We need a four-pole miniature circuit breaker for a 35 mm DIN rail (IEC 60715 TH35). It's for panel builders fitting out shops and small workshops. Three phases and neutral, 400 V AC, 50 Hz, 16 A, curve C to IEC 60898-1: hold 18 A for an hour, trip within an hour at 23 A, and trip at once somewhere between 80 and 160 A. It has to break 6 kA, stand a 4 kV impulse and leave at least 4 mm of air between open contacts. If one pole trips, all four must open, even when somebody is holding the handle at ON. Hot gas mustn't come out at the front.

It goes in ordinary boards: 18 mm a pole, at most 73 mm across the lot, no taller than 90 mm, with a front that passes a 46 mm panel window. Terminals take wire up to 25 mm2 or comb busbar pins, 4 x 1.5 mm at 17.8 mm spacing, and fitters tighten them to 2 N m with a screwdriver. One push of no more than 50 N should switch all four poles. It should come off the rail with a screwdriver. Finger-safe (IP20), -5 to +40 °C, and no more than 10 W lost at full load. Weight isn't critical.

Plan on 500,000 a year. This is a cheap, hard-fought market, so cost matters a great deal. One- and two-pole versions will follow, and I don't want to tool those from scratch. We're a normal switchgear firm: moulding, presswork, die casting, machining, winding, welding, plating and assembly lines, with outside suppliers for fasteners, wire forms, powder parts, rubber, castings and electronics.

## Design

**What 18 mm a pole has to hold**

Each pole needs two large terminals, a slow release, a fast release, a trip-free mechanism and somewhere to kill an arc. The mechanical loads are:

- Terminal: 2 N m on an M5 screw gives about 2 / (0.2 × 0.005) = 2,000 N of clamp force.
- Handle: 50 N, which may land on one pole.
- Wire: 25 mm2 stranded is about 6.4 mm across.

**Layout choices**

| Choice | Taken | Alternative and why it loses |
|---|---|---|
| Case | Four complete poles riveted together | One 72 mm case saves a 1.4 mm wall between poles, but every pole count needs its own large mould |
| Seam | Mid-plane of each pole | A tray with a flat lid needs ribs 15.2 mm tall and 1.1 mm thick (14:1). The mid seam halves that and cuts every wire mouth and screw well, so no side cores |
| Wire clamp | Cage that rises under a fixed strap | A plate under the screw head has the wire beside the screw, about (5 + 6.4) / 2 = 5.7 mm off its axis, so a single wire tilts the plate |
| Fast release | Coil and plunger | An armature round a straight conductor has one turn against 5.5: about a thirtieth of the pull at the same current and gap |
| Closing | Toggle through a latch | A handle linked straight to the contact can't trip while it is held |

Two 1.4 mm walls stand between neighbouring poles and leave 15.2 mm inside each. Everything drops in from the side.

**A toggle that lets go**

The handle swings 80°. A wire link from its 4.9 mm crank pushes a latch on a carrier, and turns the carrier 27°. ON lies 12° past dead centre, so the springs hold it there.

- Open gap: the tips sit 19 mm below the pivot and close over 16.5°. At their nearest edges they stand 5 mm apart.
- Wipe: I allow 6° for play and flex. The remaining 4.5° gives 19 × 4.5 × π/180 = 1.5 mm.
- Contact force: the contact spring (0.48 mm wire, about 4.7 N/mm) is squeezed 1.7 mm, so it pushes 8 N at 7 mm from the pivot. That is 8 × 7/19 = 2.9 N on touching, and about 3.9 N at ON.
- Handle force: at ON the opening spring (7.6 N × 7.9 mm) and the contact (3.9 N × 19 mm) ask 134 N mm of the carrier. Through the link's 8.4 mm lever that is 16 N, so at most 78 N mm at the crank. With 7 N mm for the return spring, four poles ask 340 N mm, or 26 N at 13 mm on the bar, before friction.

The latch's nose lies only 0.7 mm over the trip lever's catch. Turning the lever about 5.5° frees it, the latch swings away, and the carrier opens under a held handle.

**Two releases, one lever**

A 6 × 0.6 mm bimetal carries the current and pushes the lever's upper finger. Between the supply strap and the flexible lead it has 0.5 µΩm × 21 mm / 3.6 mm2 = 2.9 mΩ, or 0.75 W at 16 A. A set screw bends the strap's foot to put the trip point near 21 A.

For short circuits, a plunger with a 2.5 mm stroke drives a striker into the lever's lower paddle. Its spring holds it back with about 0.95 N. I estimate pull-in at 115 A, or 630 ampere-turns over 5.5 turns. On that figure 3.5 turns would need 180 A and 8.5 turns 74 A, both outside curve C.

Plastic couplers pass through the inner walls, from each trip lever into a slot in the next. The slot has 5° of lost motion one way, so a tripping pole is nearly unlatched before it has to pull the pole before it. The other way there is only play, and it pushes the next lever almost at once.

**Splitting the arc**

The fixed contact's horn and a steel runner lead the arc into ten plates, 0.8 mm thick with 0.8 mm between them. That makes 11 gaps; at about 25 V each, 275 V a pole. Gas leaves through slots in the two ends, low down near the rail.

**Terminals and rail**

The cage opens 7.2 mm high and 7.6 mm wide. The wire mouth has the same opening and a collar that stands 2 mm out from the end wall. A ring carries the screw well 2.5 mm above the shoulder. Both keep fingers off live metal. Its doubled top gives the M5 thread about three turns. The rail recess is 35.4 mm, with a fixed hook at one side and a sprung clip at the other. The clip reaches 2 mm into the recess and draws back 3 mm.

**Pieces, materials and processes**

At two million poles a year, hard tooling pays for nearly everything.

| Pieces | Material | Process and what it asks |
|---|---|---|
| Bases, covers | PA6 V0 | Injection moulding; 0.6° draft, wire mouths and screw wells cut by the seam |
| Handles, bar, clips | PA6 V0 | Injection moulding; cored drum, windows over the bar's catches |
| Carrier, bobbin | PBT-GF30 V0 | Injection moulding |
| Latch | PPS-GF40 | Injection moulding |
| Trip lever, coupler, striker | PA6-GF30 V0 | Injection moulding; straight pull |
| Straps, fixed contact, arm | Copper ETP | Stamping; one thickness each |
| Bimetal | Bimetal strip | Stamping, then stress relief |
| Yoke, runner, arc plates | Steel DC01 | Stamping |
| Cage | Steel DC01 | Stamping and folding, tapped, case-hardened, zinc |
| Chute cheeks | Vulcanised fibre | Blanking |
| Contact tips | AgSnO2 | Pressed and sintered, brazed to flat seats |
| Coil | Copper ETP | Wire bending |
| Link | Stainless 301 | Wire bending |
| Springs | Spring steel | Coiling |
| Core, plunger, terminal screw, latch rivet | C10C | Cold heading |
| Case rivets | Brass C260 | Cut tube, ends rolled over |

Bought to standard: 2 × 16 mm pins, M2.5 × 5 set screws and M2.5 nuts. The flexible lead is cut from bought 1.5 mm2 stranded wire.

The case rivets are metal and can be touched from outside. Each runs in a sleeve on the base that reaches 5 mm across the seam into the cover.

**Order of assembly**

1. Press the plates into their cheeks. Build the magnetic set (fixed contact, coil, load strap, yoke, filled bobbin) and the thermal set (supply strap, bimetal, runner, arm, flexible lead), each with its cage and screw.
2. Lay into the base: pins, chute, magnetic set, torsion springs, trip lever, carrier, thermal set, adjuster, handle, link, rail clip and its spring. Close the cover.
3. Calibrate the pole, then stack four with three couplers between them.
4. Roll over four rivets, snap on the bar and add the sticker.

**Check against the brief**

- Width 73 mm, 18 mm a pole: met, 72.1 mm over the sticker at 18 mm pitch.
- Height 90 mm: met, 82 mm, or 84 mm with the clips drawn.
- 46 mm window: met, 45 mm.
- TH35 rail, removal by screwdriver: met; all four clips must be drawn.
- 25 mm2 wire: met, 7.2 × 7.6 mm opening.
- Comb pins: met as drawn. The outer pins sit 0.3 mm off centre in 7.6 mm mouths. The screw's axis lies 9.5 mm behind the collar's face, so the pins must be longer than that; their grip is to be tested.
- 2 N m: to be tested on the cage thread.
- 4 mm open gap: met, 5 mm.
- Push of 50 N: 26 N by calculation; friction to be tested.
- 18 A, 23 A and 80 to 160 A: to be tested; set for 21 A and about 115 A.
- 10 W: estimated at 8 W, to be tested.
- 6 kA, 4 kV, no gas at the front, -5 to +40 °C: to be tested. A phase-to-earth fault has one pole's 275 V against a 325 V peak, so the arc may last until the current nears zero. The energy let through must be worked out before release; if it is too much for the pole, the chute needs more and thinner plates, as ten of 0.8 mm fill it. There are no gaskets; if gas reaches the front, the seam and handle window must be sealed.
- IP20: met by calculation, to be confirmed with the test finger. The finger's tip is rounded to a 4 mm radius, so the 7.6 mm mouth stops it after 4 − √(4² − 3.8²) = 2.8 mm; the strap's end lies 4.1 mm inside and the cage 5 mm. An 8 mm mouth with a 10 mm funnel and no collar would let the tip more than 1 mm past the cage's edge. The 7.2 mm screw well stops it after 4 − √(4² − 3.6²) = 2.3 mm, and the screw head lies 2.9 mm down; a ring 1 mm lower would leave no clearance.
- All poles open, handle held: to be tested. I estimate that, with play and flex taken off, a neighbour's catch clears after 18° of the 22° its driver falls. The lost motion makes that margin thin, and the trip may have to pass through three couplers. The moulding tolerances still have to be added up; if they use up the 4°, the trip lever's slot must be shortened.
- One- and two-pole versions: met. They use the same pole parts and end shells; only the rivet length and the bar change.
- 500,000 a year: the processes suit it. Cost: not costed.

design.py (build123d, millimetres) builds the pieces and their assembly, and ends with product, the parts list, where each made piece names the folder of its shop programs. Its other words: bodies: what moves as one, the first standing still; joins: how the copies of a body hold; joints: a tree, each at 0 in the pose drawn; after: joints that move first; holds_by: the pair that keeps a setting, or hand, or load; stops: copies that meet at the end of a range; loops: pins that close a linkage; couples: gears, screws, belts and cables; followers: pushed along until they touch; springs: their two ends; order: each copy with the way it comes from, and how far; show: about six seconds of the product at work; limbs: a latch, tab or flap that bends as part of its piece; yearly: how many are made in a year; spec: the ratings, loads, sizes and flows of such a product; tools: tool points with their payload; harnesses: wires and cables with their ends, holds and runs, cut to length. Part 1 of 2:

FILE: design.py
from functools import cache
from math import acos, atan2, ceil, cos, degrees, dist, radians, sin, tan, tau

from build123d import *


# Four-pole miniature circuit breaker, C16, drawn at OFF. The pieces of a pole are drawn in its side view:
# X from the supply end to the load end, Y from the rail to the handle, Z across with the seam at 0.

# Case
POLES, PITCH = 4, 18
WALL, DRAFT, ROOT_R = 1.4, 0.6, 0.35
HALF = PITCH / 2
FLOOR = HALF - WALL
END, FOOT, NOSE = 39, 37.2, 22.5  # the nose is 45 wide, for a DIN 43880 cover window
SHOULDER, TOP = 42, 64.5
RAIL, RAIL_FLOOR = 17.7, 5.5  # hat rail IEC 60715 TH35: recess 35.4, lips 1 thick
BACK = [(-FOOT, 0), (-31.8, 0), (-29.2, 1), (-27.5, 0), (-RAIL, 0), (-RAIL, RAIL_FLOOR), (RAIL, RAIL_FLOOR), (RAIL, 0), (FOOT, 0)]
FLANK = [(FOOT, 9.5), (END, 15.5), (END, SHOULDER), (NOSE, SHOULDER), (NOSE, TOP)]
OUTLINE = BACK + FLANK + [(-x, y) for x, y in reversed(FLANK)]
HOOK = [(-18.5, 0), (-RAIL, 0), (-16.3, 1.2), (-16.2, 3.7), (-RAIL, 4.4), (-18.5, 4.4)]
LUG, LUG_HOLE, LUG_Z = (22, 26.2, 41.5, 44.7), (24.4, 43.3), 3.1
CHEEK_R, CHEEK_Z, LOCK_HOLE = 7.8, (5.4, 7.6), (9, 66.9)
PANEL, MARK_DEPTH = (-10.2, 14.3, 7.8, 62.2), 0.15
PORT, PORT_D, MAKER_SPOT = (-16.5, 47.5), 7.4, (29, 7.2)
VENT, VENT_Z = (-38, -35, 4.5, 6.5), 6
EXHAUST = (35, 39, 10.5, 12.5)  # behind the chute
RIVETS = [(-19, 61), (19, 61), (-30, 10), (18.6, 11.8)]
RIVET_D, RIVET_WALL, RIVET_HEAD, RIVET_SEAT, RIVET_SINK = 2.8, 0.3, 4.7, 5.2, 1.5
SLEEVE_D, SLEEVE_H, SOCKET_D, PAD_Z = 4.8, 5, 6.5, 6.2  # the base sleeves each rivet into the cover: 7 of creepage from live metal
STICKER, STICKER_D, STICKER_T = (-21, 29.6), 13.5, 0.1

# Terminals, for wire to 25 mm2 and comb busbar pins 4 x 1.5
TERMINAL, WELL_D, RING_D, RING_TOP = 31.5, 7.2, 9.4, 44.5
MOUTH_Y, MOUTH_Z, THROAT = (20.2, 27.4), 3.8, 36  # the cage's own opening
COLLAR, COLLAR_Z = (END - 0.5, END + 2, 18.8, 28.8), 5.2  # keeps a fingertip off cage and strap
STRAP_T, STRAP_W, STRAP_Y = 1.2, 6, 28
CAGE_T, CAGE_R, CAGE_L, CAGE_Y, CAGE_LIFT = 1.2, 0.8, 9, 19, 7.2
CAGE = [(-3.3, 10.3), (4.4, 10.3), (4.4, 0.6), (-4.4, 0.6), (-4.4, 11.6), (4.2, 11.6)]
SCREW_D, SCREW_PITCH, SCREW_L, HEAD_D, HEAD_RIM, HEAD_H = 5, 0.8, 10, 7.7, 1.8, 3
RECESS_DEPTH, SLOT_W, SLOT_DEPTH, NECK_D, NECK_L = 2, 1, 1.2, 4.1, 0.9  # the cage runs onto the neck to close fully

# Handle; its bar is drawn with X along the stalks
AXLE, OFF, SWING = (9, 61), 55, 80
WINDOW = 6.35  # half length; the stalk's root meets its ends at ON, and 10 degrees beyond OFF
DRUM_R, DRUM_Z, DRUM_WEB, PIN_D, PIN_L, PLAY, FIT = 6.5, 5.2, 1.6, 2, 16, 0.2, 0.15
STALK_HEAD = 9.4
STALK = [(5.6, 2), (7.2, 2), (8, 1.5), (STALK_HEAD, 1.5), (STALK_HEAD, 1.85), (11.6, 1.8), (12, 1.4)]
BAR = [(8.2, 2.7), (9.9, 3), (9.9, 3.25), (11.4, 3.3), (15.1, 1.6)]
CHANNEL = [(BAR[0][0], 1.95), (STALK[-1][0], 1.82)]
BAR_L, CATCH_AT, CATCH_W, BAR_RIB = 67, 23.8, 4.8, 1
BAR_RIB_AT = HALF - DRUM_Z - PLAY - BAR_RIB / 2
CRANK_R, CRANK_ANGLE = 4.9, 126  # ON lies 12 degrees past dead centre
LINK_D, LINK_R, LINK_Z, LINK_LEG = 1.4, 1.6, 6, 7.2
LINK_ROOM = LINK_Z + LINK_D / 2 + 0.15

# Mechanism, about the main pin, with the arm upright
# The toggle turns the carrier 27 degrees: 16.5 close the gap of 5, play and flex take 6, and the rest wipes the contact 1.5 at 4 N.
PIVOT, OPEN, ARM_LEAD, OVERTRAVEL = (-7.5, 48), 18, 1.5, 12
LEVER_Z, CARRIER_Z, PEG_Z, PEG_D, SKID_Z = (-5.3, -3.8), (-3.7, -1.9), -7.3, 1.6, -7.45
LATCH_TILT, LATCH_L, LATCH_R, LATCH_EYE, LATCH_T = -20, 7.2, 7.5, 3.2, 2.4
LATCH_Z = -LATCH_T / 2 - 0.1
RELEASED, LIFT = -76, 4  # the latch lets the carrier fall open under a handle that is held, and lifts 0.6 off the catch to reset
CATCH, TRIP = (-0.7, 1.3, 3.7, 7.4), 17  # the catch lies 0.7 under the latch's nose
LATCH_RIVET = [(0, -2.3), (1.2, -2.3), (1.2, -1.8), (0.75, -1.8), (0.75, 0), (1, 0), (1, 2.6), (1.5, 2.6), (1.5, 3), (1.3, 3.2), (0, 3.2)]
PADDLE, FINGER = (2.9, -8), (-10, 8.1)
COUPLER_R, COUPLER_ANGLE, COUPLER_L, COUPLER_GRIP, COUPLER_PORT, LOST = 8.7, 195, 16.3, 5, (10.6, 4.4), 5
SEAT_R, SEAT_ANGLE, OPENING_L = 9.7, 30, 12
ARM_T, ARM_BACK, ARM_SPRING_Y, CONTACT_L, REACH = 1.5, -2.6, -7, 5, 19
ARM_FRONT, ARM_FACE = 1.2, 1.7
ARM = [(2.7, 2.7, 2.6), (-2.6, 2.7, 2.6), (ARM_BACK, -6.2, 0.2), (-4, -6.2, 0.7), (-4, -7.8, 0.7), (ARM_BACK, -7.8, 0.2), (ARM_BACK, -11.5, 2), (-1.4, -16.5, 2), (-1.4, -22.3, 1.4),
       *[(ARM_FACE - y * tan(radians(ARM_LEAD)), y, r) for y, r in ((-22.3, 1.4), (-15.5, 2))],
       (0.2, -11, 2), (0.2, -6.8, 1), (ARM_FRONT, -5.6, 1), (ARM_FRONT, -2.5, 0.8), (2.7, -1.2, 1.5)]  # x, y, corner radius
TIP_W, TIP_T = 3, 0.8

# Current runs through cage, supply strap, bimetal, braid, arm, tips, fixed contact, coil, load strap and cage; the runner takes the arc past the bimetal.
# The bimetal (0.5 microohm m, active side toward the supply) unlatches after 3 of free bend, set to 21 A; the plunger after 1.8 of its stroke, at about 115 A.
# Releases and conductors, as centre lines
FIXED, FIXED_T, FIXED_W, FIXED_EAR = [(5.5, 32.5), (-3.7, 32.5), (-3.7, 20.5), (2, 29.8), (15, 29.8)], 1, 6, (1.5, 5.5, -5.5)
LOAD_STRAP, LOAD_EAR = [(36.9, STRAP_Y), (23.6, STRAP_Y), (23.6, 32.4), (16, 32.4)], (16, 20.5, 5.5)
SUPPLY_STRAP, STRAP_R = [(-36.9, STRAP_Y), (-23.6, STRAP_Y), (-23.6, 4)], 1
BIMETAL, BIMETAL_T, BIMETAL_W, BIMETAL_BEND = [(-22.7, 10), (-22.7, 16), (-20.2, 21), (-20.2, 56)], 0.6, 6, 3.2
RUNNER, RUNNER_T, RUNNER_W = [(-21.9, 10), (-21.9, 14.2), (-15, 24.8), (-3, 11.8), (15, 11.8)], 1, 8
ADJUSTER, ADJUSTER_L, NUT_X, NUT_T, STRAP_LEAN = (-24.2, 5.3), 5, -27.2, 2, 1
SOLENOID, STROKE = (-1.5, 40), 2.5
YOKE_T, YOKE_R, YOKE_W, YOKE_L, YOKE_H = 1, 0.6, 9.6, 16, 6.1
COIL_WIRE, COIL_R, COIL_PITCH, COIL_TURNS, COIL_START, LEAD_R, LEAD_DROP, LEADS = 1.8, 4.4, 1.9, 5.5, 2.3, 2.7, 6.1, (2, 6)
BOBBIN_D, BOBBIN_L, CORE_D, CORE_L, CORE_SPIGOT, CORE_SINK = 6.9, 18.5, 5.2, 4, 3.6, 2.5
PLUNGER_D, PLUNGER_L, STRIKER_L, STRIKER_HEAD_D, STRIKER_HEAD = 4.5, 11, 9, 3.2, 1
CHUTE, PLATES, PLATE_PITCH, PLATE_T, PLATE_L, PLATE_W = (2, 13.1), 10, 1.6, 0.8, 13, 10
TABS, TAB_W, CHUTE_T, CHUTE_H = (4, 10), 2, 0.8, 16.8

# Rail clip: its nose reaches 1.8 behind the lip of the TH35 rail; drawn right out, its tooth parks on the end wall
CLIP = [(15.7, 4.3), (15.7, 3.7), (17.7, 1.55), (40, 1.55), (40, 5), (38.7, 5), (38.7, 2.8), (36.6, 2.8), (36.6, 3.5), (34.6, 3.5), (34.6, 2.8), (22, 2.8), (22, 6.5), (19.1, 6.5), (19.1, 4.3)]
CLIP_W, CLIP_TRAVEL, CLIP_SPRING = 10, 3, (22, 4.7)

# Coil springs: wire, outer diameter, active coils, free and fitted length
COIL_SPRINGS = {"opening": (0.45, 4, 8, 14.3, OPENING_L), "contact": (0.48, 3.4, 4.5, 6.7, CONTACT_L), "plunger": (0.25, 3.2, 5, 8.1, CORE_SINK + STROKE), "clip": (0.4, 3.2, 6, 9, 8)}
# Torsion springs: wire, coil radius, whole turns, height of the first leg, its peg and the other's (radius, angle), preload in degrees
TORSION_SPRINGS = {"handle": (0.4, 2.8, 7, -6.4, (5.5, 290), (4.9, OFF), 120), "trip": (0.3, 2.6, 3, -7.1, (6, 144), (5.6, 20), 80)}
COIL_GAP, LEG_OVER = 0.06, 0.7

# Ribs of both half shells: x0, x1, y0, y1 and how near they come to the seam
TERMINAL_RIBS = [(25.7, 26.85, 17.9, 41, 0), (26, 38, 17.9, CAGE_Y, 0), (36.15, 38, 18, 33, 0), (26, 38, 38.5, 39.6, 0), (28.6, 29.7, 18, 39, 5.15), (33.3, 34.4, 18, 39, 5.15)]
RIBS = [
    (-2.2, 22, 30.35, 31.6, 0), (21.2, 22.4, 25.5, 31.2, 0), (22, 26, 25.5, 26.6, 0),  # roof of the arc chamber
    (-3.15, -2, 28, 31.1, 0), (-5.4, -4.25, 28, 31.1, 2.2), (8, 9.1, 29.2, 31, 3.1),  # fixed contact
    (-3, 13, 10.1, 11.25, 0), (0.8, 1.9, 11, 17, 3), (12, 13.1, 11, 12.3, 4.1),  # roof of the gas duct, seat of the arc runner
    (15.1, 16.2, 13.5, 29.3, 4.2), (0.8, 1.9, 22, 26, 4.2), (1, 16, 16, 17.1, 5.9), (1, 16, 24, 25.1, 5.9),  # chute
    (0.2, 12.8, 44, 45.55, 3.9), (-0.4, 13.4, 44, 44.9, 3.9), (10, 11.1, 44.5, 48.5, 3), (2.5, 3.6, 44.5, 47.5, 3), (18.05, 19.2, 37, 43, 0),  # yoke, bobbin
    (-28.4, -27.3, 1, 9, 0), (-27.6, -24.5, 1, 2.75, 0), (-27.6, -25.2, 7.85, 9, 0), (-25.1, -24.1, 1, 3.7, 0), (-27.6, -25.2, 2, 8.5, 3),  # nut
    (18.5, 36.5, 6.9, 8, 0), (30, 31.1, 3.5, 7.5, 0), (25, 26.1, 3.2, 7.5, 1.8)]  # clip
# Rooms cut out of the ribs: x0, x1, y0, y1 and half their width
ROOMS = [(25, 37, 27.35, 28.65, 3.1), (-37, -25, 27.35, 28.65, 3.1), (0, 2.5, 11.25, 12.35, 4.1), (0, 13, 45.55, 46.65, 4.9), (17, 20, 1.4, 4.45, 5.2), (35, 38, 1.4, 3.7, 5.2)]
# Lips of the base that overlap the cover along the seam
LIPS = [(-19.2, 17, 6.3, 7), (-19.2, -18.5, 0.8, 7), (-27, -18.5, 0.8, 1.5), (-21.7, -21, 41.5, 56), (21, 21.7, 41.5, 56), (-15, -5, 63, 63.7)]
LIP_H, LIP_PLAY = 2, 0.1
LIP_SEATS = [(x0 - LIP_PLAY, x1 + LIP_PLAY, y0 - LIP_PLAY, y1 + LIP_PLAY) for x0, x1, y0, y1 in LIPS]

level = Plane.XY.offset


def turn(point, angle, about=(0, 0)):
    """A point given from about, turned round it."""
    c, s = cos(radians(angle)), sin(radians(angle))
    return about[0] + point[0] * c - point[1] * s, about[1] + point[0] * s + point[1] * c


def rect(x0, x1, y0, y1, mode=Mode.ADD):
    Polygon((x0, y0), (x1, y0), (x1, y1), (x0, y1), mode=mode)


def discs(d, *centres, mode=Mode.ADD):
    with Locations(*centres):
        Circle(d / 2, mode=mode)


def rounded(corners):
    with BuildLine() as outline:
        FilletPolyline(*[corner[:2] for corner in corners], radius=[corner[2] for corner in corners], close=True)
    make_face(outline.edges())


def both_sides(half):
    """An outline from its upper half."""
    return [(x, -y) for x, y in half] + half[::-1]


def near(sketch, *points):
    return [sketch.vertices().sort_by_distance((*point, 0))[0] for point in points]


LATCH_PIVOT = turn((-LATCH_L, LATCH_R), LATCH_TILT)
COUPLER = turn((COUPLER_R, 0), COUPLER_ANGLE)
CRANK = turn((CRANK_R, 0), CRANK_ANGLE, AXLE)
EYE = turn((LATCH_EYE - LATCH_L, LATCH_R), LATCH_TILT - OPEN, PIVOT)
LINK_L = dist(CRANK, EYE)
SPRING_SEAT = Pos(*PIVOT) * Rot(Z=SEAT_ANGLE - OPEN) * Pos(SEAT_R, 0)


@cache
def case_outside():
    """The solid body of a half shell, from the seam outward."""
    with BuildPart() as fittings:
        with Locations(Pos(TERMINAL, SHOULDER - 0.5) * Rot(X=-90)):
            Cylinder(RING_D / 2, RING_TOP - SHOULDER + 0.5, align=(Align.CENTER, Align.CENTER, Align.MIN))
        fillet(fittings.edges().filter_by(GeomType.CIRCLE).sort_by(Axis.Y)[-1], 0.5)
        split(bisect_by=Plane.XY)
        with BuildSketch():
            rect(*LUG)
        extrude(amount=LUG_Z, taper=DRAFT)
        with BuildSketch():
            discs(1.4, LUG_HOLE)
        extrude(amount=LUG_Z, mode=Mode.SUBTRACT)
        with BuildSketch():  # collar round the wire entry
            rect(*COLLAR)
        extrude(amount=COLLAR_Z, taper=DRAFT)
    with BuildPart() as cheek:
        with BuildSketch(level(CHEEK_Z[0])):
            discs(2 * CHEEK_R, AXLE)
        extrude(amount=CHEEK_Z[1] - CHEEK_Z[0])
        fillet(cheek.edges().sort_by(Axis.Z)[-1], 0.8)
    with BuildPart() as half:
        with BuildSketch() as side:
            Polygon(*OUTLINE)
            Polygon(*HOOK)
            fillet(near(side, (-NOSE, TOP), (RAIL, 0)), 2)
            fillet(near(side, (NOSE, TOP), (-END, SHOULDER), (END, SHOULDER), (-FOOT, 0), (FOOT, 0)), 0.8)
        extrude(amount=HALF, taper=DRAFT)
        add([fittings.part, fittings.part.mirror(Plane.YZ), cheek.part])
        with BuildSketch(level(HALF)):
            discs(RIVET_SEAT, *RIVETS)
        extrude(amount=-RIVET_SINK, mode=Mode.SUBTRACT)
        with BuildSketch(level(HALF)) as marks:
            rect(*PANEL)
            fillet(marks.vertices(), 1.5)
            discs(PORT_D, PORT, MAKER_SPOT)
            with Locations(PORT):
                SlotOverall(5.6, 1.8, rotation=30, mode=Mode.SUBTRACT)
        extrude(amount=-MARK_DEPTH, mode=Mode.SUBTRACT)
        with BuildSketch(level(HALF)):  # the rail recess is relieved at the side wall
            rect(RAIL - 1, RAIL + 1.5, -1, RAIL_FLOOR)
        extrude(amount=-WALL / 2, mode=Mode.SUBTRACT)
    return half.part


@cache
def terminal_openings():
    """Screw well and wire entry at the load end."""
    with BuildPart() as cuts:
        with BuildSketch():
            Polygon((0, 38), (HEAD_D / 2 + 0.15, 38), (HEAD_D / 2 + 0.15, 40.6), (WELL_D / 2, 40.8), (WELL_D / 2, RING_TOP + 0.5), (0, RING_TOP + 0.5))
        revolve(axis=Axis.Y)
    with BuildPart() as entry:
        with BuildSketch():
            rect(THROAT, COLLAR[1] + 1, *MOUTH_Y)
        extrude(amount=MOUTH_Z, taper=DRAFT)
        add(cuts.part.moved(Pos(TERMINAL, 0)))
    return entry.part


@cache
def half_shell():
    """What base and cover have in common, drawn as the cover."""
    with BuildPart() as room:
        with BuildSketch() as side:
            Polygon(*OUTLINE)
            offset(amount=-WALL, kind=Kind.INTERSECTION)
            fillet(near(side, (-NOSE, TOP), (NOSE, TOP)), 1.6)
        extrude(amount=FLOOR, taper=DRAFT)
        fillet(room.faces().sort_by(Axis.Z)[-1].edges(), ROOT_R)
    with BuildPart() as half:
        add(case_outside())
        add(room.part, mode=Mode.SUBTRACT)
        with BuildSketch():  # handle window
            rect(AXLE[0] - WINDOW, AXLE[0] + WINDOW, AXLE[1], TOP + 1)
            discs(2 * DRUM_R + 0.7, AXLE)
        extrude(amount=CHEEK_Z[0], taper=DRAFT, mode=Mode.SUBTRACT)
        with BuildSketch():  # room for the handle spring
            discs(6.8, AXLE)
        extrude(amount=LINK_ROOM, mode=Mode.SUBTRACT)
        for *outline, z in RIBS + TERMINAL_RIBS + [(-b, -a, *rest) for a, b, *rest in TERMINAL_RIBS] + [(*seat, 0) for seat in LIP_SEATS]:
            with BuildSketch(level(FLOOR)):
                rect(*outline)
            extrude(amount=z - FLOOR, taper=DRAFT)
        for d, centres, z in ((RIVET_SEAT + WALL, RIVETS, PAD_Z), (5.4, RIVETS, 0), (4.4, [AXLE], CHEEK_Z[0]), (4.2, [PIVOT], 5.4)):
            with BuildSketch(level(FLOOR)):
                discs(d, *centres)
            extrude(amount=z - FLOOR, taper=DRAFT)
        with BuildSketch(level(HALF)):
            discs(RIVET_SEAT, *RIVETS)
        extrude(amount=-RIVET_SINK, mode=Mode.SUBTRACT)
        for *outline, z in ROOMS + [(*EXHAUST, VENT_Z), (*VENT, VENT_Z)]:
            with BuildSketch():
                rect(*outline)
            extrude(amount=z, taper=DRAFT, mode=Mode.SUBTRACT)
        with BuildSketch():
            discs(RIVET_D + PLAY, *RIVETS)
            discs(1.3, LOCK_HOLE)
        extrude(amount=HALF, mode=Mode.SUBTRACT)
        with BuildSketch():
            discs(PIN_D + 0.05, AXLE, PIVOT)
        extrude(amount=PIN_L / 2 + 0.1, mode=Mode.SUBTRACT)
        with Locations((NUT_X - 1, ADJUSTER[1])):
            Cylinder(1.4, 2, rotation=(0, 90, 0), mode=Mode.SUBTRACT)
        add([terminal_openings(), terminal_openings().mirror(Plane.YZ)], mode=Mode.SUBTRACT)
    return half.part


def make_end_base():
    seat_z = CARRIER_Z[1] - COIL_SPRINGS["opening"][1] / 2 - 0.1
    with BuildPart() as base:
        add(half_shell().mirror(Plane.XY))
        with BuildSketch():
            for lip in LIPS:
                rect(*lip)
        extrude(amount=LIP_H)
        with BuildSketch():
            discs(SLEEVE_D, *RIVETS)
        extrude(amount=SLEEVE_H, taper=DRAFT)
        with BuildSketch(level(SLEEVE_H)):
            discs(RIVET_D + 0.5, *RIVETS)
        extrude(amount=-SLEEVE_H - HALF, taper=DRAFT, mode=Mode.SUBTRACT)
        with BuildSketch(level(-FLOOR)):  # stop of the carrier, seat of the opening spring
            with Locations(SPRING_SEAT):
                rect(-0.4, 2, -3.3, -2)
                Polygon((-3.2, 10.6), (-2.15, 10.6), (-2.15, OPENING_L), (2.15, OPENING_L), (2.15, 11.1), (2.6, 11.1), (3, 12.2), (3, 13.2), (-2.15, 13.2), (-2.15, 14.6), (-3.2, 14.6))
        extrude(amount=FLOOR, taper=DRAFT)
        with BuildSketch(level(-FLOOR)):
            with Locations(SPRING_SEAT):
                rect(-2.5, 2.5, 11, OPENING_L + 0.5)
        extrude(amount=FLOOR + seat_z, taper=DRAFT)
        radius, angle = TORSION_SPRINGS["handle"][4]
        with BuildSketch(level(-FLOOR)):
            discs(PEG_D, turn((radius, 0), angle, AXLE))
        extrude(amount=FLOOR - CHEEK_Z[0])
    return base.part


def make_end_cover():
    with BuildPart() as cover:
        add(half_shell())
        with BuildSketch(level(PAD_Z)):
            discs(SOCKET_D, *RIVETS)
        extrude(amount=-PAD_Z, taper=DRAFT)
        with BuildSketch():
            discs(SLEEVE_D + FIT, *RIVETS)
        extrude(amount=SLEEVE_H + FIT, taper=DRAFT, mode=Mode.SUBTRACT)
        with BuildSketch():
            discs(RIVET_D + PLAY, *RIVETS)
        extrude(amount=PAD_Z, mode=Mode.SUBTRACT)
        with BuildSketch():
            for seat in LIP_SEATS:
                rect(*seat)
        extrude(amount=LIP_H + 0.1, mode=Mode.SUBTRACT)
        with BuildSketch():
            rect(*VENT)
        extrude(amount=FLOOR, taper=DRAFT, mode=Mode.SUBTRACT)
        with BuildSketch(level(FLOOR)):  # keeps the contact arm on its pin
            discs(4.2, PIVOT)
            discs(PIN_D + 0.05, PIVOT, mode=Mode.SUBTRACT)
        extrude(amount=ARM_T / 2 + 0.15 - FLOOR, taper=DRAFT)
        with BuildSketch(level(FLOOR)):  # keeps the link in its holes
            rect(-3.5, -2.4, 54.5, 61)
            rect(0.5, 1.6, 57, 63.5)
        extrude(amount=LINK_ROOM - FLOOR)
        with BuildSketch(level(DRUM_Z)):  # room for the link in the cheek
            Polygon((1.2, 62.5), (7.8, 62.5), (7.8, 65.7), (7.1, 66.4), (6.3, 66.4))
        extrude(amount=LINK_ROOM - DRUM_Z, mode=Mode.SUBTRACT)
    return cover.part


def with_port(shell):
    """Between two poles the wall is open for the trip coupler"""
    with BuildPart() as inner:
        add(shell)
        with BuildSketch():
            with Locations(turn((-COUPLER_R + 0.4, -0.4), 0, PIVOT)):
                SlotOverall(*COUPLER_PORT, rotation=90)
        extrude(amount=HALF, both=True, mode=Mode.SUBTRACT)
    return inner.part


def make_base():
    return with_port(make_end_base())


def make_cover():
    return with_port(make_end_cover())


def make_handle():
    radius, angle = TORSION_SPRINGS["handle"][5]
    crank = turn((CRANK_R, 0), CRANK_ANGLE)
    with BuildPart() as handle:
        with BuildSketch():
            Circle(DRUM_R)
            Polygon(*both_sides(STALK), rotation=OFF)
        extrude(amount=DRUM_Z, both=True, taper=DRAFT)
        for side in (-1, 1):  # cored from both sides
            with BuildSketch(level(side * DRUM_Z)):
                Circle(DRUM_R - 1.2)
                Circle(2.2, mode=Mode.SUBTRACT)
            extrude(amount=-side * (DRUM_Z - DRUM_WEB / 2), taper=DRAFT, mode=Mode.SUBTRACT)
            fillet(handle.edges().filter_by_position(Axis.Z, side * DRUM_WEB / 2 - 0.01, side * DRUM_WEB / 2 + 0.01), ROOT_R)
        with BuildSketch():  # boss for the link
            SlotCenterPoint(turn((CRANK_R - 1, 0), CRANK_ANGLE), crank, 3)
        extrude(amount=DRUM_Z, taper=DRAFT)
        with BuildSketch():  # peg for the spring
            discs(PEG_D + 0.1, turn((radius, 0), angle))
        extrude(amount=-DRUM_Z, taper=DRAFT)
        with BuildSketch():
            Circle((PIN_D + FIT) / 2)
        extrude(amount=DRUM_Z, both=True, mode=Mode.SUBTRACT)
        with Locations((*crank, DRUM_Z)):
            CounterSinkHole((LINK_D + FIT) / 2, 1.3, LINK_LEG - 0.6, 70)
    return handle.part


def bar_channel():
    with BuildPart() as channel:
        with BuildSketch() as section:
            Polygon(*both_sides(CHANNEL))
            fillet(section.vertices().group_by(Axis.X)[-1], ROOT_R)
        extrude(amount=BAR_L / 2, both=True)
        with BuildSketch(level(-BAR_RIB_AT), level(BAR_RIB_AT)):  # ribs between the middle stalks keep the bar from sliding
            rect(STALK_HEAD, BAR[-1][0], -BAR[0][1], BAR[0][1])
        extrude(amount=BAR_RIB / 2, both=True, mode=Mode.SUBTRACT)
    return channel.part


def catch_windows():
    with BuildPart() as windows:
        with BuildSketch(level(-CATCH_AT), level(CATCH_AT)):
            Polygon((STALK_HEAD, -1.9), (11.4, -2), (11.4, -4), (16, -4), (16, -0.8), (STALK_HEAD, -1))
        extrude(amount=CATCH_W / 2, both=True)
    return windows.part


def make_handle_bar():
    with BuildPart() as bar:
        with BuildSketch() as section:
            Polygon(*both_sides(BAR))
            fillet(section.vertices().group_by(Axis.X)[-1], 0.8)
        extrude(amount=BAR_L / 2, both=True)
        add(bar_channel(), mode=Mode.SUBTRACT)
        with BuildSketch(level(-CATCH_AT), level(CATCH_AT)):  # catches under the heads of the outer stalks
            Polygon((BAR[0][0], -2.2), (STALK_HEAD, -2.2), (STALK_HEAD, -1.52), (9.1, -1.52), (BAR[0][0], -1.95))
        extrude(amount=CATCH_W / 2, both=True)
        add(catch_windows(), mode=Mode.SUBTRACT)
    return bar.part


def make_pin():
    with BuildPart() as pin:
        Cylinder(PIN_D / 2, PIN_L, align=(Align.CENTER, Align.CENTER, Align.MIN))
        chamfer(pin.edges().filter_by(GeomType.CIRCLE), 0.2)
    return pin.part


def wire(path, d):
    with BuildPart() as bent:
        with BuildSketch(Plane(path @ 0, z_dir=path % 0)):
            Circle(d / 2)
        sweep(path=path)
    return bent.part


def coils(r, pitch, turns):
    """Turns about Z from +X, which begin and end level."""
    steps = ceil(8 * turns)
    through = [(*turn((r, 0), 360 * turns * k / steps), pitch * turns * k / steps) for k in range(steps + 1)]
    ways = [(*turn((0, 1), 360 * turns * k / steps), pitch / (tau * r) if 0 < k < steps else 0) for k in range(steps + 1)]
    return Wire([Edge.make_spline(through[k:k + 2], tangents=ways[k:k + 2]) for k in range(steps)])


def make_link():
    with BuildLine(Plane.XZ) as path:
        FilletPolyline((0, -LINK_LEG), (0, 0), (LINK_L, 0), (LINK_L, -LINK_LEG), radius=LINK_R)
    return wire(path.wire(), LINK_D)


def make_carrier():
    """Turns on the main pin, and carries the latch, the contact spring and the seat of the opening spring"""
    low, high = CARRIER_Z
    seat = ARM_BACK - CONTACT_L
    latch_stops = [turn((LATCH_EYE, side * 2.5), LATCH_TILT + angle, LATCH_PIVOT) for side, angle in ((1, LIFT), (-1, RELEASED - 1))]
    with BuildPart() as carrier:
        with BuildSketch(level(high)):
            Polygon((3.3, -5.6), (3.3, -1), (5, 2.5), (3, 4.5), (-1, 7), (-3.4, 2), (-3.4, -2), (-5.5, -4.4), (seat - 1.2, -4.4), (seat - 1.2, -8.6), (seat - 0.2, -9.6), (-1, -9.6), (0, -5.6))
            discs(4.2, LATCH_PIVOT)
            Polygon((0, 0), latch_stops[0], turn((1, 1.6), 0, LATCH_PIVOT), turn((-1.8, 0), 0, LATCH_PIVOT), latch_stops[1], (-3, 0))
            discs(2, *latch_stops)
            with Locations(Rot(Z=SEAT_ANGLE)):
                rect(0, SEAT_R + 2, -2, 0)
            with Locations(Rot(Z=LATCH_TILT), Rot(Z=LATCH_TILT - TRIP)):  # the catch swings between two stops
                rect(CATCH[0], CATCH[1], CATCH[2] - 0.25, 9, mode=Mode.SUBTRACT)
        extrude(amount=low - high)
        with BuildSketch(level(high)):
            Circle(2.6)
        extrude(amount=-high - ARM_T / 2 - 0.1)
        with BuildSketch(level(high)):
            discs(4, LATCH_PIVOT)
        extrude(amount=LATCH_Z - high)
        with BuildSketch(level(high)):  # stops of latch and arm, seat of the contact spring
            discs(PEG_D, *latch_stops)
            rect(ARM_FRONT, 3.3, -5.6, -3)
            Polygon((seat - 1.2, -4.4), (seat - 1.2, -8.6), (seat - 0.2, -9.6), (seat + 1.4, -9.6), (seat + 1.4, -8.75), (seat, -8.75), (seat, -5.25), (seat + 1.4, -5.25), (seat + 1.4, -4.4))
        extrude(amount=3.4, taper=DRAFT)
        with BuildSketch(level(high)):
            with Locations(Rot(Z=SEAT_ANGLE)):
                rect(SEAT_R - 2, SEAT_R + 2, -2, 0)
        extrude(amount=1.8)
        with Locations(Rot(Z=SEAT_ANGLE) * Pos(SEAT_R, 0, high) * Rot(X=-90)):
            Cone(1.4, 0.9, 1.6, align=(Align.CENTER, Align.CENTER, Align.MIN))
        radius, angle = TORSION_SPRINGS["trip"][5]
        with BuildSketch(level(low)):
            discs(PEG_D, turn((radius, 0), angle))
        extrude(amount=PEG_Z - low, taper=DRAFT)
        with BuildSketch():
            Circle((PIN_D + FIT) / 2)
            discs(2 * LATCH_RIVET[3][0] + FIT, LATCH_PIVOT)
        extrude(amount=low, mode=Mode.SUBTRACT)
        with BuildSketch(level(low)):  # the rivet's tail is sunk, clear of the trip lever
            discs(2 * LATCH_RIVET[1][0] + PLAY, LATCH_PIVOT)
        extrude(amount=LATCH_Z + LATCH_RIVET[3][1] - low, mode=Mode.SUBTRACT)
    return carrier.part


def make_latch():
    """The link pushes on its eye, and its nose lies on the trip lever's catch"""
    with BuildPart() as latch:
        with BuildSketch():
            Circle(2)
            discs(3.4, (LATCH_EYE, 0))
            Polygon((0, -1.6), (LATCH_EYE, -1.6), (4.8, 0), (LATCH_L, 0), (LATCH_L - 0.15, 1.2), (0, 1.9))
            Circle((PIN_D + FIT) / 2, mode=Mode.SUBTRACT)
            discs(LINK_D + FIT, (LATCH_EYE, 0), mode=Mode.SUBTRACT)
        extrude(amount=LATCH_T / 2, both=True)
    return latch.part


def make_latch_rivet():
    return turned(LATCH_RIVET)


def make_trip_lever():
    """Striker, bimetal or a neighbour's coupler turn its catch from under the latch"""
    low, high = LEVER_Z
    lost = COUPLER_R * tan(radians(LOST))
    fork = Rot(Z=COUPLER_ANGLE) * Pos(COUPLER_R, lost / 2) * Rot(Z=90)
    with BuildPart() as lever:
        with BuildSketch(level(low)):
            Circle(3.2)
            for end, width in ((PADDLE, 2.6), (FINGER, 2.6), (COUPLER, 6)):
                SlotCenterPoint((end[0] / 2, end[1] / 2), end, width)
            with Locations(Rot(Z=LATCH_TILT)):
                rect(CATCH[0] - 0.6, CATCH[1], 0, CATCH[3])
            with Locations(fork):
                SlotCenterToCenter(lost, 4.2)
        extrude(amount=high - low)
        with BuildSketch(level(high)):  # catch, paddle for the striker, finger for the bimetal, socket for the coupler
            with Locations(Rot(Z=LATCH_TILT)):
                rect(*CATCH)
            discs(2, PADDLE, FINGER)
            discs(3.8, COUPLER)
        extrude(amount=LATCH_T / 2 - high, taper=DRAFT)
        radius, angle = TORSION_SPRINGS["trip"][4]
        with BuildSketch(level(low)):
            discs(PEG_D, turn((radius, 0), angle))
            with Locations(fork):
                SlotCenterToCenter(lost, 4.2)
        extrude(amount=PEG_Z - low)
        with BuildSketch(level(low)):  # skids run on the base's floor, so that the coupler can't tilt the lever
            discs(PEG_D, PADDLE, FINGER)
        extrude(amount=SKID_Z - low, taper=DRAFT)
        with BuildSketch(level(PEG_Z)):  # the neighbour's coupler has lost motion in this slot one way, and its own play the other
            with Locations(fork):
                SlotCenterToCenter(lost, PIN_D + 0.4)
        extrude(amount=2.4, mode=Mode.SUBTRACT)
        with Locations((*COUPLER, LATCH_T / 2)):
            Hole((PIN_D + FIT) / 2, COUPLER_GRIP)
        with BuildSketch():
            Circle((PIN_D + FIT) / 2)
        extrude(amount=low, mode=Mode.SUBTRACT)
    return lever.part


def make_coupler():
    with BuildPart() as coupler:
        Cylinder(PIN_D / 2, COUPLER_L, align=(Align.CENTER, Align.CENTER, Align.MIN))
        chamfer(coupler.edges().filter_by(GeomType.CIRCLE), 0.3)
    return coupler.part


def make_contact_arm():
    with BuildPart() as arm:
        with BuildSketch():
            rounded(ARM)
            Circle((PIN_D + 0.1) / 2, mode=Mode.SUBTRACT)
        extrude(amount=ARM_T / 2, both=True)
    return arm.part


def make_contact_tip():
    with BuildPart() as tip:
        with BuildSketch():
            RectangleRounded(TIP_W, TIP_W, 0.4)
        extrude(amount=TIP_T)
    return tip.part


def strip(line, t, width, r):
    """A strip bent along a centre line, with inner radius r."""
    with BuildPart() as bent:
        with BuildLine() as path:
            FilletPolyline(*line, radius=r + t / 2)
        with BuildSketch(Plane(path.wire() @ 0, x_dir=(0, 0, 1), z_dir=path.wire() % 0)):
            Rectangle(width, t)
        sweep(path=path.wire())
    return bent.part


def eared(line, t, width, ear, y):
    """A strip with an ear to one side, where a lead of the coil is welded."""
    with BuildPart() as piece:
        add(strip(line, t, width, STRAP_R))
        with BuildSketch():
            rect(ear[0], ear[1], y - t / 2, y + t / 2)
        extrude(amount=ear[2])
    return piece.part


def make_fixed_contact():
    return eared(FIXED, FIXED_T, FIXED_W, FIXED_EAR, FIXED[0][1])


def make_load_strap():
    return eared(LOAD_STRAP, STRAP_T, STRAP_W, LOAD_EAR, LOAD_STRAP[-1][1])


def make_supply_strap():
    return strip(SUPPLY_STRAP, STRAP_T, STRAP_W, STRAP_R)


def make_bimetal():
    return strip(BIMETAL, BIMETAL_T, BIMETAL_W, STRAP_R)


def make_arc_runner():
    return strip(RUNNER, RUNNER_T, RUNNER_W, STRAP_R)


def make_cage():
    """Folded with a double top, which is tapped M5 and case-hardened: three turns carry the 2 N m."""
    with BuildPart() as cage:
        add(strip(CAGE, CAGE_T, CAGE_L, CAGE_R))
        with Locations(Plane.XZ.offset(-CAGE[-1][1])):
            Cylinder(SCREW_D / 2, 4 * CAGE_T, mode=Mode.SUBTRACT)
    return cage.part


def recess():
    """The cross recess, with a mark between each two wings."""
    wing = [(2.7, -0.55), (2.7, 0.55), (1.3, 0.55), (1.05, 0.8), (2, 2), (0.8, 1.05), (0.55, 1.3)]
    return [turn(point, 90 * k) for k in range(4) for point in wing]


def make_terminal_screw():
    with BuildPart() as screw:
        with BuildSketch(Plane.XZ):
            with BuildLine():
                Polyline((0, HEAD_H), (0, -SCREW_L), (2, -SCREW_L), (SCREW_D / 2, 0.5 - SCREW_L), (SCREW_D / 2, -NECK_L),
                         (NECK_D / 2, -NECK_L), (NECK_D / 2, 0), (HEAD_D / 2, 0), (HEAD_D / 2, HEAD_RIM))
                TangentArc((0, HEAD_H), (HEAD_D / 2, HEAD_RIM), tangent=(1, 0))
            make_face()
        revolve(axis=Axis.Z)
        with BuildSketch(level(HEAD_H)):
            Polygon(*recess())
        extrude(amount=-RECESS_DEPTH, mode=Mode.SUBTRACT)
        with Locations((0, 0, HEAD_H)):
            Box(HEAD_D, SLOT_W, 2 * SLOT_DEPTH, mode=Mode.SUBTRACT)
    return screw.part


def yoke_line():
    low = -YOKE_W / 2
    return [(YOKE_T / 2, low), (YOKE_T / 2, YOKE_H), (YOKE_L - YOKE_T / 2, YOKE_H), (YOKE_L - YOKE_T / 2, low)]


def make_yoke():
    with BuildPart() as yoke:
        add(strip(yoke_line(), YOKE_T, YOKE_W, YOKE_R))
        for x, d in ((0, CORE_SPIGOT + 0.1), (YOKE_L - YOKE_T, BOBBIN_D + 0.1)):
            with BuildSketch(Plane.YZ.offset(x)):
                Circle(d / 2)
            extrude(amount=YOKE_T, mode=Mode.SUBTRACT)
    return yoke.part


def make_coil():
    """About Z; both leads drop to -Y and lie along +Z."""
    with BuildLine() as path:
        add(coils(COIL_R, COIL_PITCH, COIL_TURNS))
        for x, z, lead in ((COIL_R, 0, LEADS[0]), (-COIL_R, COIL_PITCH * COIL_TURNS, LEADS[1])):
            FilletPolyline((x, 0, z), (x, -LEAD_DROP, z), (x, -LEAD_DROP, z + LEAD_R + lead), radius=LEAD_R)
    return wire(path.wire(), COIL_WIRE)


def turned(profile):
    with BuildPart() as piece:
        with BuildSketch(Plane.XZ):
            Polygon(*profile)
        revolve(axis=Axis.Z)
    return piece.part


def make_bobbin():
    r, bore, guide, deep = BOBBIN_D / 2, (CORE_D + FIT) / 2, (PLUNGER_D + PLAY) / 2, CORE_L + STROKE + PLUNGER_L
    return turned([(bore, 0), (r, 0), (r - 0.18, BOBBIN_L), (0, BOBBIN_L), (0, deep), (guide, deep), (guide + 0.12, CORE_L), (bore, CORE_L)])


def core_profile():
    bore, sink = (PIN_D + 0.3) / 2, COIL_SPRINGS["plunger"][1] / 2 + 0.15
    return [(bore, -YOKE_T), (CORE_SPIGOT / 2, -YOKE_T), (CORE_SPIGOT / 2, 0), (CORE_D / 2, 0), (CORE_D / 2, CORE_L), (sink, CORE_L), (sink, CORE_L - CORE_SINK), (bore, CORE_L - CORE_SINK)]


def make_core():
    return turned(core_profile())


def plunger_profile():
    bore, r = (STRIKER_HEAD_D + PLAY) / 2, PLUNGER_D / 2
    return [(0, STRIKER_HEAD), (bore, STRIKER_HEAD), (bore, 0), (r, 0), (r, PLUNGER_L - 0.4), (r - 0.4, PLUNGER_L), (0, PLUNGER_L)]


def make_plunger():
    return turned(plunger_profile())


def make_striker():
    """The plunger spring keeps its head in the plunger's recess."""
    r, head = PIN_D / 2, STRIKER_HEAD_D / 2
    return turned([(0, -STRIKER_L), (r - 0.3, -STRIKER_L), (r, 0.3 - STRIKER_L), (r, -STRIKER_HEAD), (head, -STRIKER_HEAD), (head, 0), (0, 0)])


def plate_outline():
    side = [(x + dx, PLATE_W / 2 + dy) for x in TABS for dx, dy in ((-TAB_W / 2, 0), (-TAB_W / 2, CHUTE_T), (TAB_W / 2, CHUTE_T), (TAB_W / 2, 0))]
    return both_sides([(6.5, 0.6), (0, 3.4), (0, PLATE_W / 2), *side, (PLATE_L, PLATE_W / 2)])


def make_arc_plate():
    with BuildPart() as plate:
        with BuildSketch():
            Polygon(*plate_outline())
        extrude(amount=PLATE_T / 2, both=True)
    return plate.part


def make_chute_cheek():
    with BuildPart() as cheek:
        with BuildSketch():
            with Locations((PLATE_L / 2, 0)):
                Rectangle(PLATE_L, CHUTE_H)
            with Locations(*[(x, 0) for x in TABS]), GridLocations(0, PLATE_PITCH, 1, PLATES):
                Rectangle(TAB_W - 0.06, PLATE_T, mode=Mode.SUBTRACT)
        extrude(amount=CHUTE_T / 2, both=True)
    return cheek.part


def make_rail_clip():
    with BuildPart() as clip:
        with BuildSketch():
            Polygon(*CLIP)
        extrude(amount=CLIP_W / 2, both=True, taper=DRAFT)
    return clip.part


def make_coil_spring(name):
    d, outer, _, _, fitted = COIL_SPRINGS[name]
    with BuildPart() as spring:
        with BuildSketch():
            Circle(outer / 2)
            Circle(outer / 2 - d, mode=Mode.SUBTRACT)
        extrude(amount=fitted)
    return spring.part


def torsion_path(name):
    """Leg, coils and leg; each leg lies on its peg."""
    d, r, turns, z, first, second, _ = TORSION_SPRINGS[name]
    lean = [degrees(acos((r + (PEG_D + d) / 2) / peg[0])) for peg in (first, second)]
    start, pitch = first[1] + lean[0], d + COIL_GAP
    turns += (second[1] - lean[1] - start) % 360 / 360
    wound = coils(r, pitch, turns).moved(Pos(Z=z) * Rot(Z=start))
    with BuildLine() as path:
        add(wound)
        Line(wound @ 0 - wound % 0 * (first[0] * sin(radians(lean[0])) + LEG_OVER), wound @ 0)
        Line(wound @ 1, wound @ 1 + wound % 1 * (second[0] * sin(radians(lean[1])) + LEG_OVER))
    return path.wire()


def make_torsion_spring(name):
    return wire(torsion_path(name), TORSION_SPRINGS[name][0])


def make_rivet():
    """A tube through all four poles, rolled over at both ends."""
    grip, r = POLES * PITCH / 2 - RIVET_SINK, (RIVET_D - RIVET_WALL) / 2
    line = [(RIVET_HEAD / 2, -grip - RIVET_WALL / 2), (r, -grip - RIVET_WALL / 2), (r, grip + RIVET_WALL / 2), (RIVET_HEAD / 2, grip + RIVET_WALL / 2)]
    with BuildPart() as rivet:
        with BuildSketch(Plane.XZ):
            with BuildLine():
                FilletPolyline(*line, radius=0.45)
            trace(line_width=RIVET_WALL)
        revolve(axis=Axis.Z)
    return rivet.part


def make_sticker():
    with BuildPart() as sticker:
        Cylinder(STICKER_D / 2, STICKER_T, align=(Align.CENTER, Align.CENTER, Align.MIN))
    return sticker.part


def make_adjusting_screw():
    """Bends the supply strap's foot, and so sets the bimetal's gap. Turned through the vent, then locked with lacquer"""
    with BuildPart() as screw:
        Cylinder(1.25, ADJUSTER_L, align=(Align.CENTER, Align.CENTER, Align.MAX))
        chamfer(screw.edges().sort_by(Axis.Z)[0], 0.3)
        with BuildSketch():
            RegularPolygon(0.65, 6, major_radius=False)
        extrude(amount=-1.95, mode=Mode.SUBTRACT)
    return screw.part


def make_adjusting_nut():
    with BuildPart() as nut:
        with BuildSketch():
            RegularPolygon(2.5, 6, major_radius=False)
            Circle(1.25, mode=Mode.SUBTRACT)
        extrude(amount=NUT_T)
    return nut.part


POLE_X = [PITCH * (k - (POLES - 1) / 2) for k in range(POLES)]
SIDE = Location(Plane.YZ)
ALONG = Rot(Y=90)
MECHANISM = Pos(*PIVOT) * Rot(Z=-OPEN)
MAGNET = Pos(*SOLENOID) * ALONG
CHUTE_MIDDLE = CHUTE[1] + PLATE_T / 2 + PLATE_PITCH * (PLATES - 1) / 2


def each(piece, *places, poles=POLE_X):
    """Copies at the given places in every pole."""
    return [Pos(x) * SIDE * place * piece for x in poles for place in places or [Location()]]

if __name__ == "__main__":
    assembly = Compound(children=[
        *each(make_end_base(), poles=POLE_X[:1]),  # End base
        *each(make_base(), poles=POLE_X[1:]),  # Base
        *each(make_cover(), poles=POLE_X[:-1]),  # Cover
        *each(make_end_cover(), poles=POLE_X[-1:]),  # End cover
        *each(make_rivet(), *[Pos(*at) for at in RIVETS], poles=[0]),  # Rivet
        *each(make_sticker(), Pos(*STICKER, HALF), poles=POLE_X[-1:]),  # Sticker
        *each(make_handle(), Pos(*AXLE)),  # Handle
        *each(make_handle_bar(), Pos(*AXLE) * Rot(Z=OFF), poles=[0]),  # Handle bar
        *each(make_pin(), Pos(*AXLE, -PIN_L / 2), Pos(*PIVOT, -PIN_L / 2)),  # Pin
        *each(make_torsion_spring("handle"), Pos(*AXLE)),  # Handle spring
        *each(make_link(), Pos(*EYE, LINK_Z) * Rot(Z=degrees(atan2(CRANK[1] - EYE[1], CRANK[0] - EYE[0])))),  # Link
        *each(make_carrier(), MECHANISM),  # Carrier
        *each(make_latch(), MECHANISM * Pos(*LATCH_PIVOT) * Rot(Z=LATCH_TILT)),  # Latch
        *each(make_latch_rivet(), MECHANISM * Pos(*LATCH_PIVOT, LATCH_Z)),  # Latch rivet
        *each(make_trip_lever(), MECHANISM),  # Trip lever
        *each(make_torsion_spring("trip"), MECHANISM),  # Trip spring
        *each(make_coupler(), MECHANISM * Pos(*COUPLER, LATCH_T / 2 - COUPLER_GRIP), poles=POLE_X[:-1]),  # Coupler
        *each(make_contact_arm(), MECHANISM),  # Contact arm
        *each(make_contact_tip(), MECHANISM * Rot(Z=ARM_LEAD) * Pos(ARM_FACE, -REACH) * ALONG, Pos(FIXED[1][0] - FIXED_T / 2 - TIP_T, PIVOT[1] - REACH) * ALONG),  # Contact tip
        *each(make_coil_spring("contact"), MECHANISM * Pos(ARM_BACK - CONTACT_L, ARM_SPRING_Y) * ALONG),  # Contact spring
        *each(make_coil_spring("opening"), SPRING_SEAT * Pos(Z=CARRIER_Z[1]) * Rot(X=-90)),  # Opening spring
        *each(make_fixed_contact()),  # Fixed contact
        *each(make_load_strap()),  # Load strap
        *each(make_coil(), MAGNET * Pos(Z=COIL_START)),  # Coil
        *each(make_yoke(), Pos(*SOLENOID)),  # Yoke
        *each(make_bobbin(), MAGNET * Pos(Z=YOKE_T)),  # Bobbin
        *each(make_core(), MAGNET * Pos(Z=YOKE_T)),  # Core
        *each(make_plunger(), MAGNET * Pos(Z=YOKE_T + CORE_L + STROKE)),  # Plunger
        *each(make_striker(), MAGNET * Pos(Z=YOKE_T + CORE_L + STROKE + STRIKER_HEAD)),  # Striker
        *each(make_coil_spring("plunger"), MAGNET * Pos(Z=YOKE_T + CORE_L - CORE_SINK)),  # Plunger spring
        *each(make_supply_strap()),  # Supply strap
        *each(make_bimetal()),  # Bimetal
        *each(make_arc_runner()),  # Arc runner
        *each(make_adjusting_screw(), Pos(ADJUSTER[0] - ADJUSTER_L, ADJUSTER[1]) * Rot(Y=-90)),  # Calibration screw
        *each(make_adjusting_nut(), Pos(NUT_X, ADJUSTER[1]) * ALONG),  # Calibration nut
        *each(make_arc_plate(), *[Pos(CHUTE[0], CHUTE[1] + PLATE_T / 2 + k * PLATE_PITCH) * Rot(X=90) for k in range(PLATES)]),  # Arc plate
        *each(make_chute_cheek(), *[Pos(CHUTE[0], CHUTE_MIDDLE, side * (PLATE_W + CHUTE_T) / 2) for side in (-1, 1)]),  # Chute cheek
        *each(make_cage(), *[Pos(side * TERMINAL, CAGE_Y) * Rot(Y=90 * side) for side in (-1, 1)]),  # Cage
        *each(make_terminal_screw(), *[Pos(side * TERMINAL, STRAP_Y + STRAP_T / 2 + SCREW_L) * Rot(X=-90) for side in (-1, 1)]),  # Terminal screw
        *each(make_rail_clip()),  # Rail clip
        *each(make_coil_spring("clip"), Pos(*CLIP_SPRING) * ALONG),  # Clip spring
    ])

POLE = range(1, POLES + 1)
ACROSS = [1, 0, 0]


def place(point, pole=1, z=0):
    """A point of a pole's side view in the product."""
    return [POLE_X[pole - 1] + z, point[0], point[1]]


def copies(name, count=POLES, first=1):
    return [f"{name}-{k}" for k in range(first, first + count)]


def base(k):
    return f"Base-{k - 1}" if k > 1 else "End base-1"


def cover(k):
    return f"Cover-{k}" if k < POLES else "End cover-1"


def made(name, material, finish, **more):
    return {name: {"folder": name.lower().replace(" ", "_"), "material": material, "finish": finish, **more}}


def thread(male, start, end):
    return [{"male": male, "d": SCREW_D, "pitch": SCREW_PITCH, "from": start, "to": end}]


def leg_tips(name):
    """Where the legs of a torsion spring lie on their pegs."""
    path = torsion_path(name)
    return sorted((tuple(path @ 0 + path % 0 * LEG_OVER), tuple(path @ 1 - path % 1 * LEG_OVER)), key=lambda tip: tip[2])


WHITE, BLUE = "#e9e7e3 plastic", "#2479c8 plastic"
TERMINALS = [(2 * k - 1 + n, k, side) for k in POLE for n, side in enumerate((-1, 1))]
HANDLE_LEGS, TRIP_LEGS = leg_tips("handle"), leg_tips("trip")
DOWN = {"from": ACROSS, "travel": 20}


def pole_order(k):
    supply, load = 2 * k - 1, 2 * k
    return [
        {"group": f"chute {k}", "steps": [
            {"put": [f"Chute cheek-{supply}"]},
            {"put": copies("Arc plate", PLATES, PLATES * (k - 1) + 1), **DOWN},
            {"put": [f"Chute cheek-{load}"], **DOWN}]},
        {"group": f"cartridge {k}", "steps": [
            {"put": [f"Bobbin-{k}"]},
            *[{"put": [copy], "from": [0, -1, 0], "travel": 25} for copy in (f"Plunger-{k}", f"Striker-{k}", f"Plunger spring-{k}", f"Core-{k}")]]},
        {"group": f"magnetic set {k}", "steps": [
            {"put": [f"Fixed contact-{k}"]},
            {"put": [f"Contact tip-{load}"], "from": [0, -1, 0], "travel": 5},
            {"put": [f"Coil-{k}"], "from": [0, 0, 1], "travel": 15},
            {"put": [f"Load strap-{k}"], "from": [0, 1, 0], "travel": 15},
            {"put": [f"Yoke-{k}"], "from": [0, 0, 1], "travel": 15},
            {"put": [f"@cartridge {k}"], "from": [0, 1, 0], "travel": 25},
            {"put": [f"Cage-{load}"], "from": [0, 1, 0], "travel": 12},
            {"put": [f"Terminal screw-{load}"], "from": [0, 0, 1], "travel": 6}]},
        {"group": f"thermal set {k}", "steps": [
            {"put": [f"Supply strap-{k}"]},
            {"put": [f"Bimetal-{k}"], "from": [0, 1, 0], "travel": 10},
            {"put": [f"Arc runner-{k}"], "from": [0, 1, 0], "travel": 10},
            {"put": [f"Contact arm-{k}"], **DOWN},
            {"put": [f"Contact tip-{supply}"], "from": [0, *turn((1, 0), -OPEN)], "travel": 5},
            {"put": [f"Contact spring-{k}"], "from": [0, *turn((-1, 0), -OPEN)], "travel": 2},
            {"put": [f"Cage-{supply}"], "from": [0, -1, 0], "travel": 12},
            {"put": [f"Terminal screw-{supply}"], "from": [0, 0, 1], "travel": 6}]},
        {"group": f"carrier {k}", "steps": [{"put": [f"Carrier-{k}"]}, {"put": [f"Latch-{k}"], **DOWN}, {"put": [f"Latch rivet-{k}"], **DOWN},
                                           {"put": [f"Opening spring-{k}"], "from": [0, *turn((0, 1), SEAT_ANGLE - OPEN)], "travel": 5}]},
        {"group": f"adjuster {k}", "steps": [{"put": [f"Calibration nut-{k}"]}, {"put": [f"Calibration screw-{k}"], "from": [0, -1, 0], "travel": 6}]},
        {"group": f"pole {k}", "steps": [
            {"put": [base(k)]},
            *[{"put": step, **DOWN} for step in (
                [f"Pin-{supply}", f"Pin-{load}"], [f"@chute {k}"], [f"@magnetic set {k}"],
                [f"Trip spring-{k}", f"Handle spring-{k}"], [f"Trip lever-{k}"], [f"@carrier {k}"], [f"@thermal set {k}"], [f"@adjuster {k}"], [f"Handle-{k}"], [f"Link-{k}"],
                [f"Rail clip-{k}"], [f"Clip spring-{k}"], [cover(k)], *[[f"Coupler-{k}"]] * (k < POLES))]]},
        {"put": [f"@pole {k}"], **DOWN}]


product = {
    "name": "Four-pole miniature circuit breaker C16 for DIN rail",
    "yearly": 500000,
    "pieces": {
        **made("Base", "PA6 V0", WHITE), **made("End base", "PA6 V0", WHITE), **made("Cover", "PA6 V0", WHITE), **made("End cover", "PA6 V0", WHITE),
        **made("Handle", "PA6 V0", BLUE), **made("Handle bar", "PA6 V0", BLUE), **made("Rail clip", "PA6 V0", WHITE),
        **made("Carrier", "PBT-GF30 V0", "black plastic"), **made("Latch", "PPS-GF40", "brown plastic"), **made("Trip lever", "PA6-GF30 V0", "red plastic"),
        **made("Coupler", "PA6-GF30 V0", "red plastic"), **made("Bobbin", "PBT-GF30 V0", WHITE), **made("Striker", "PA6-GF30 V0", "black plastic"),
        **made("Link", "stainless spring steel 301", "stainless steel"), **made("Latch rivet", "cold-heading steel C10C", "zinc steel", set=True),
        **made("Contact arm", "copper ETP", "silver"), **made("Fixed contact", "copper ETP", "copper"), **made("Contact tip", "silver contact AgSnO2", "silver"),
        **made("Supply strap", "copper ETP", "copper"), **made("Load strap", "copper ETP", "copper"),
        **made("Coil", "copper ETP", "copper"),
        **made("Arc runner", "steel DC01", "copper"),
        **made("Bimetal", "bimetal strip steel", "stainless steel"), **made("Yoke", "steel DC01", "zinc steel"),
        **made("Core", "cold-heading steel C10C", "nickel"), **made("Plunger", "cold-heading steel C10C", "nickel"),
        **made("Arc plate", "steel DC01", "nickel"), **made("Chute cheek", "vulcanised fibre", "#9c4a3c plastic"),
        **made("Cage", "steel DC01", "zinc steel", threads=thread(False, [0, CAGE[0][1] - CAGE_T / 2, 0], [0, CAGE[-1][1] + CAGE_T / 2, 0])),
        **made("Terminal screw", "cold-heading steel C10C", "zinc steel", threads=thread(True, [0, 0, -SCREW_L], [0, 0, -NECK_L])),
        **made("Rivet", "brass C260", "brass", set=True), **made("Sticker", "polyester film", "#c3bed2 plastic"),
        **{name: piece for kind in (*COIL_SPRINGS, *TORSION_SPRINGS) for name, piece in made(f"{kind.title()} spring", "spring steel", "steel").items()},
        "Pin": {"bought": "ISO2338 2x16"}, "Calibration screw": {"bought": "ISO4026 M2.5x5"}, "Calibration nut": {"bought": "ISO4032 M2.5"}},
    "bodies": {
        "case": ["End base-1"],
        "handles": [*copies("Handle"), "Handle bar-1"],
        "links": copies("Link"),
        "carriers": copies("Carrier") + copies("Latch rivet"),
        "latches": copies("Latch"),
        "trip levers": copies("Trip lever") + copies("Coupler", POLES - 1),
        "arms": copies("Contact arm") + copies("Contact tip", 2 * POLES)[::2],
        **{f"plunger {k}": [f"Plunger-{k}", f"Striker-{k}"] for k in POLE},
        **{f"clip {k}": [f"Rail clip-{k}"] for k in POLE},
        **{f"cage {n}": [f"Cage-{n}"] for n, _, _ in TERMINALS},
        **{f"screw {n}": [f"Terminal screw-{n}"] for n, _, _ in TERMINALS}},
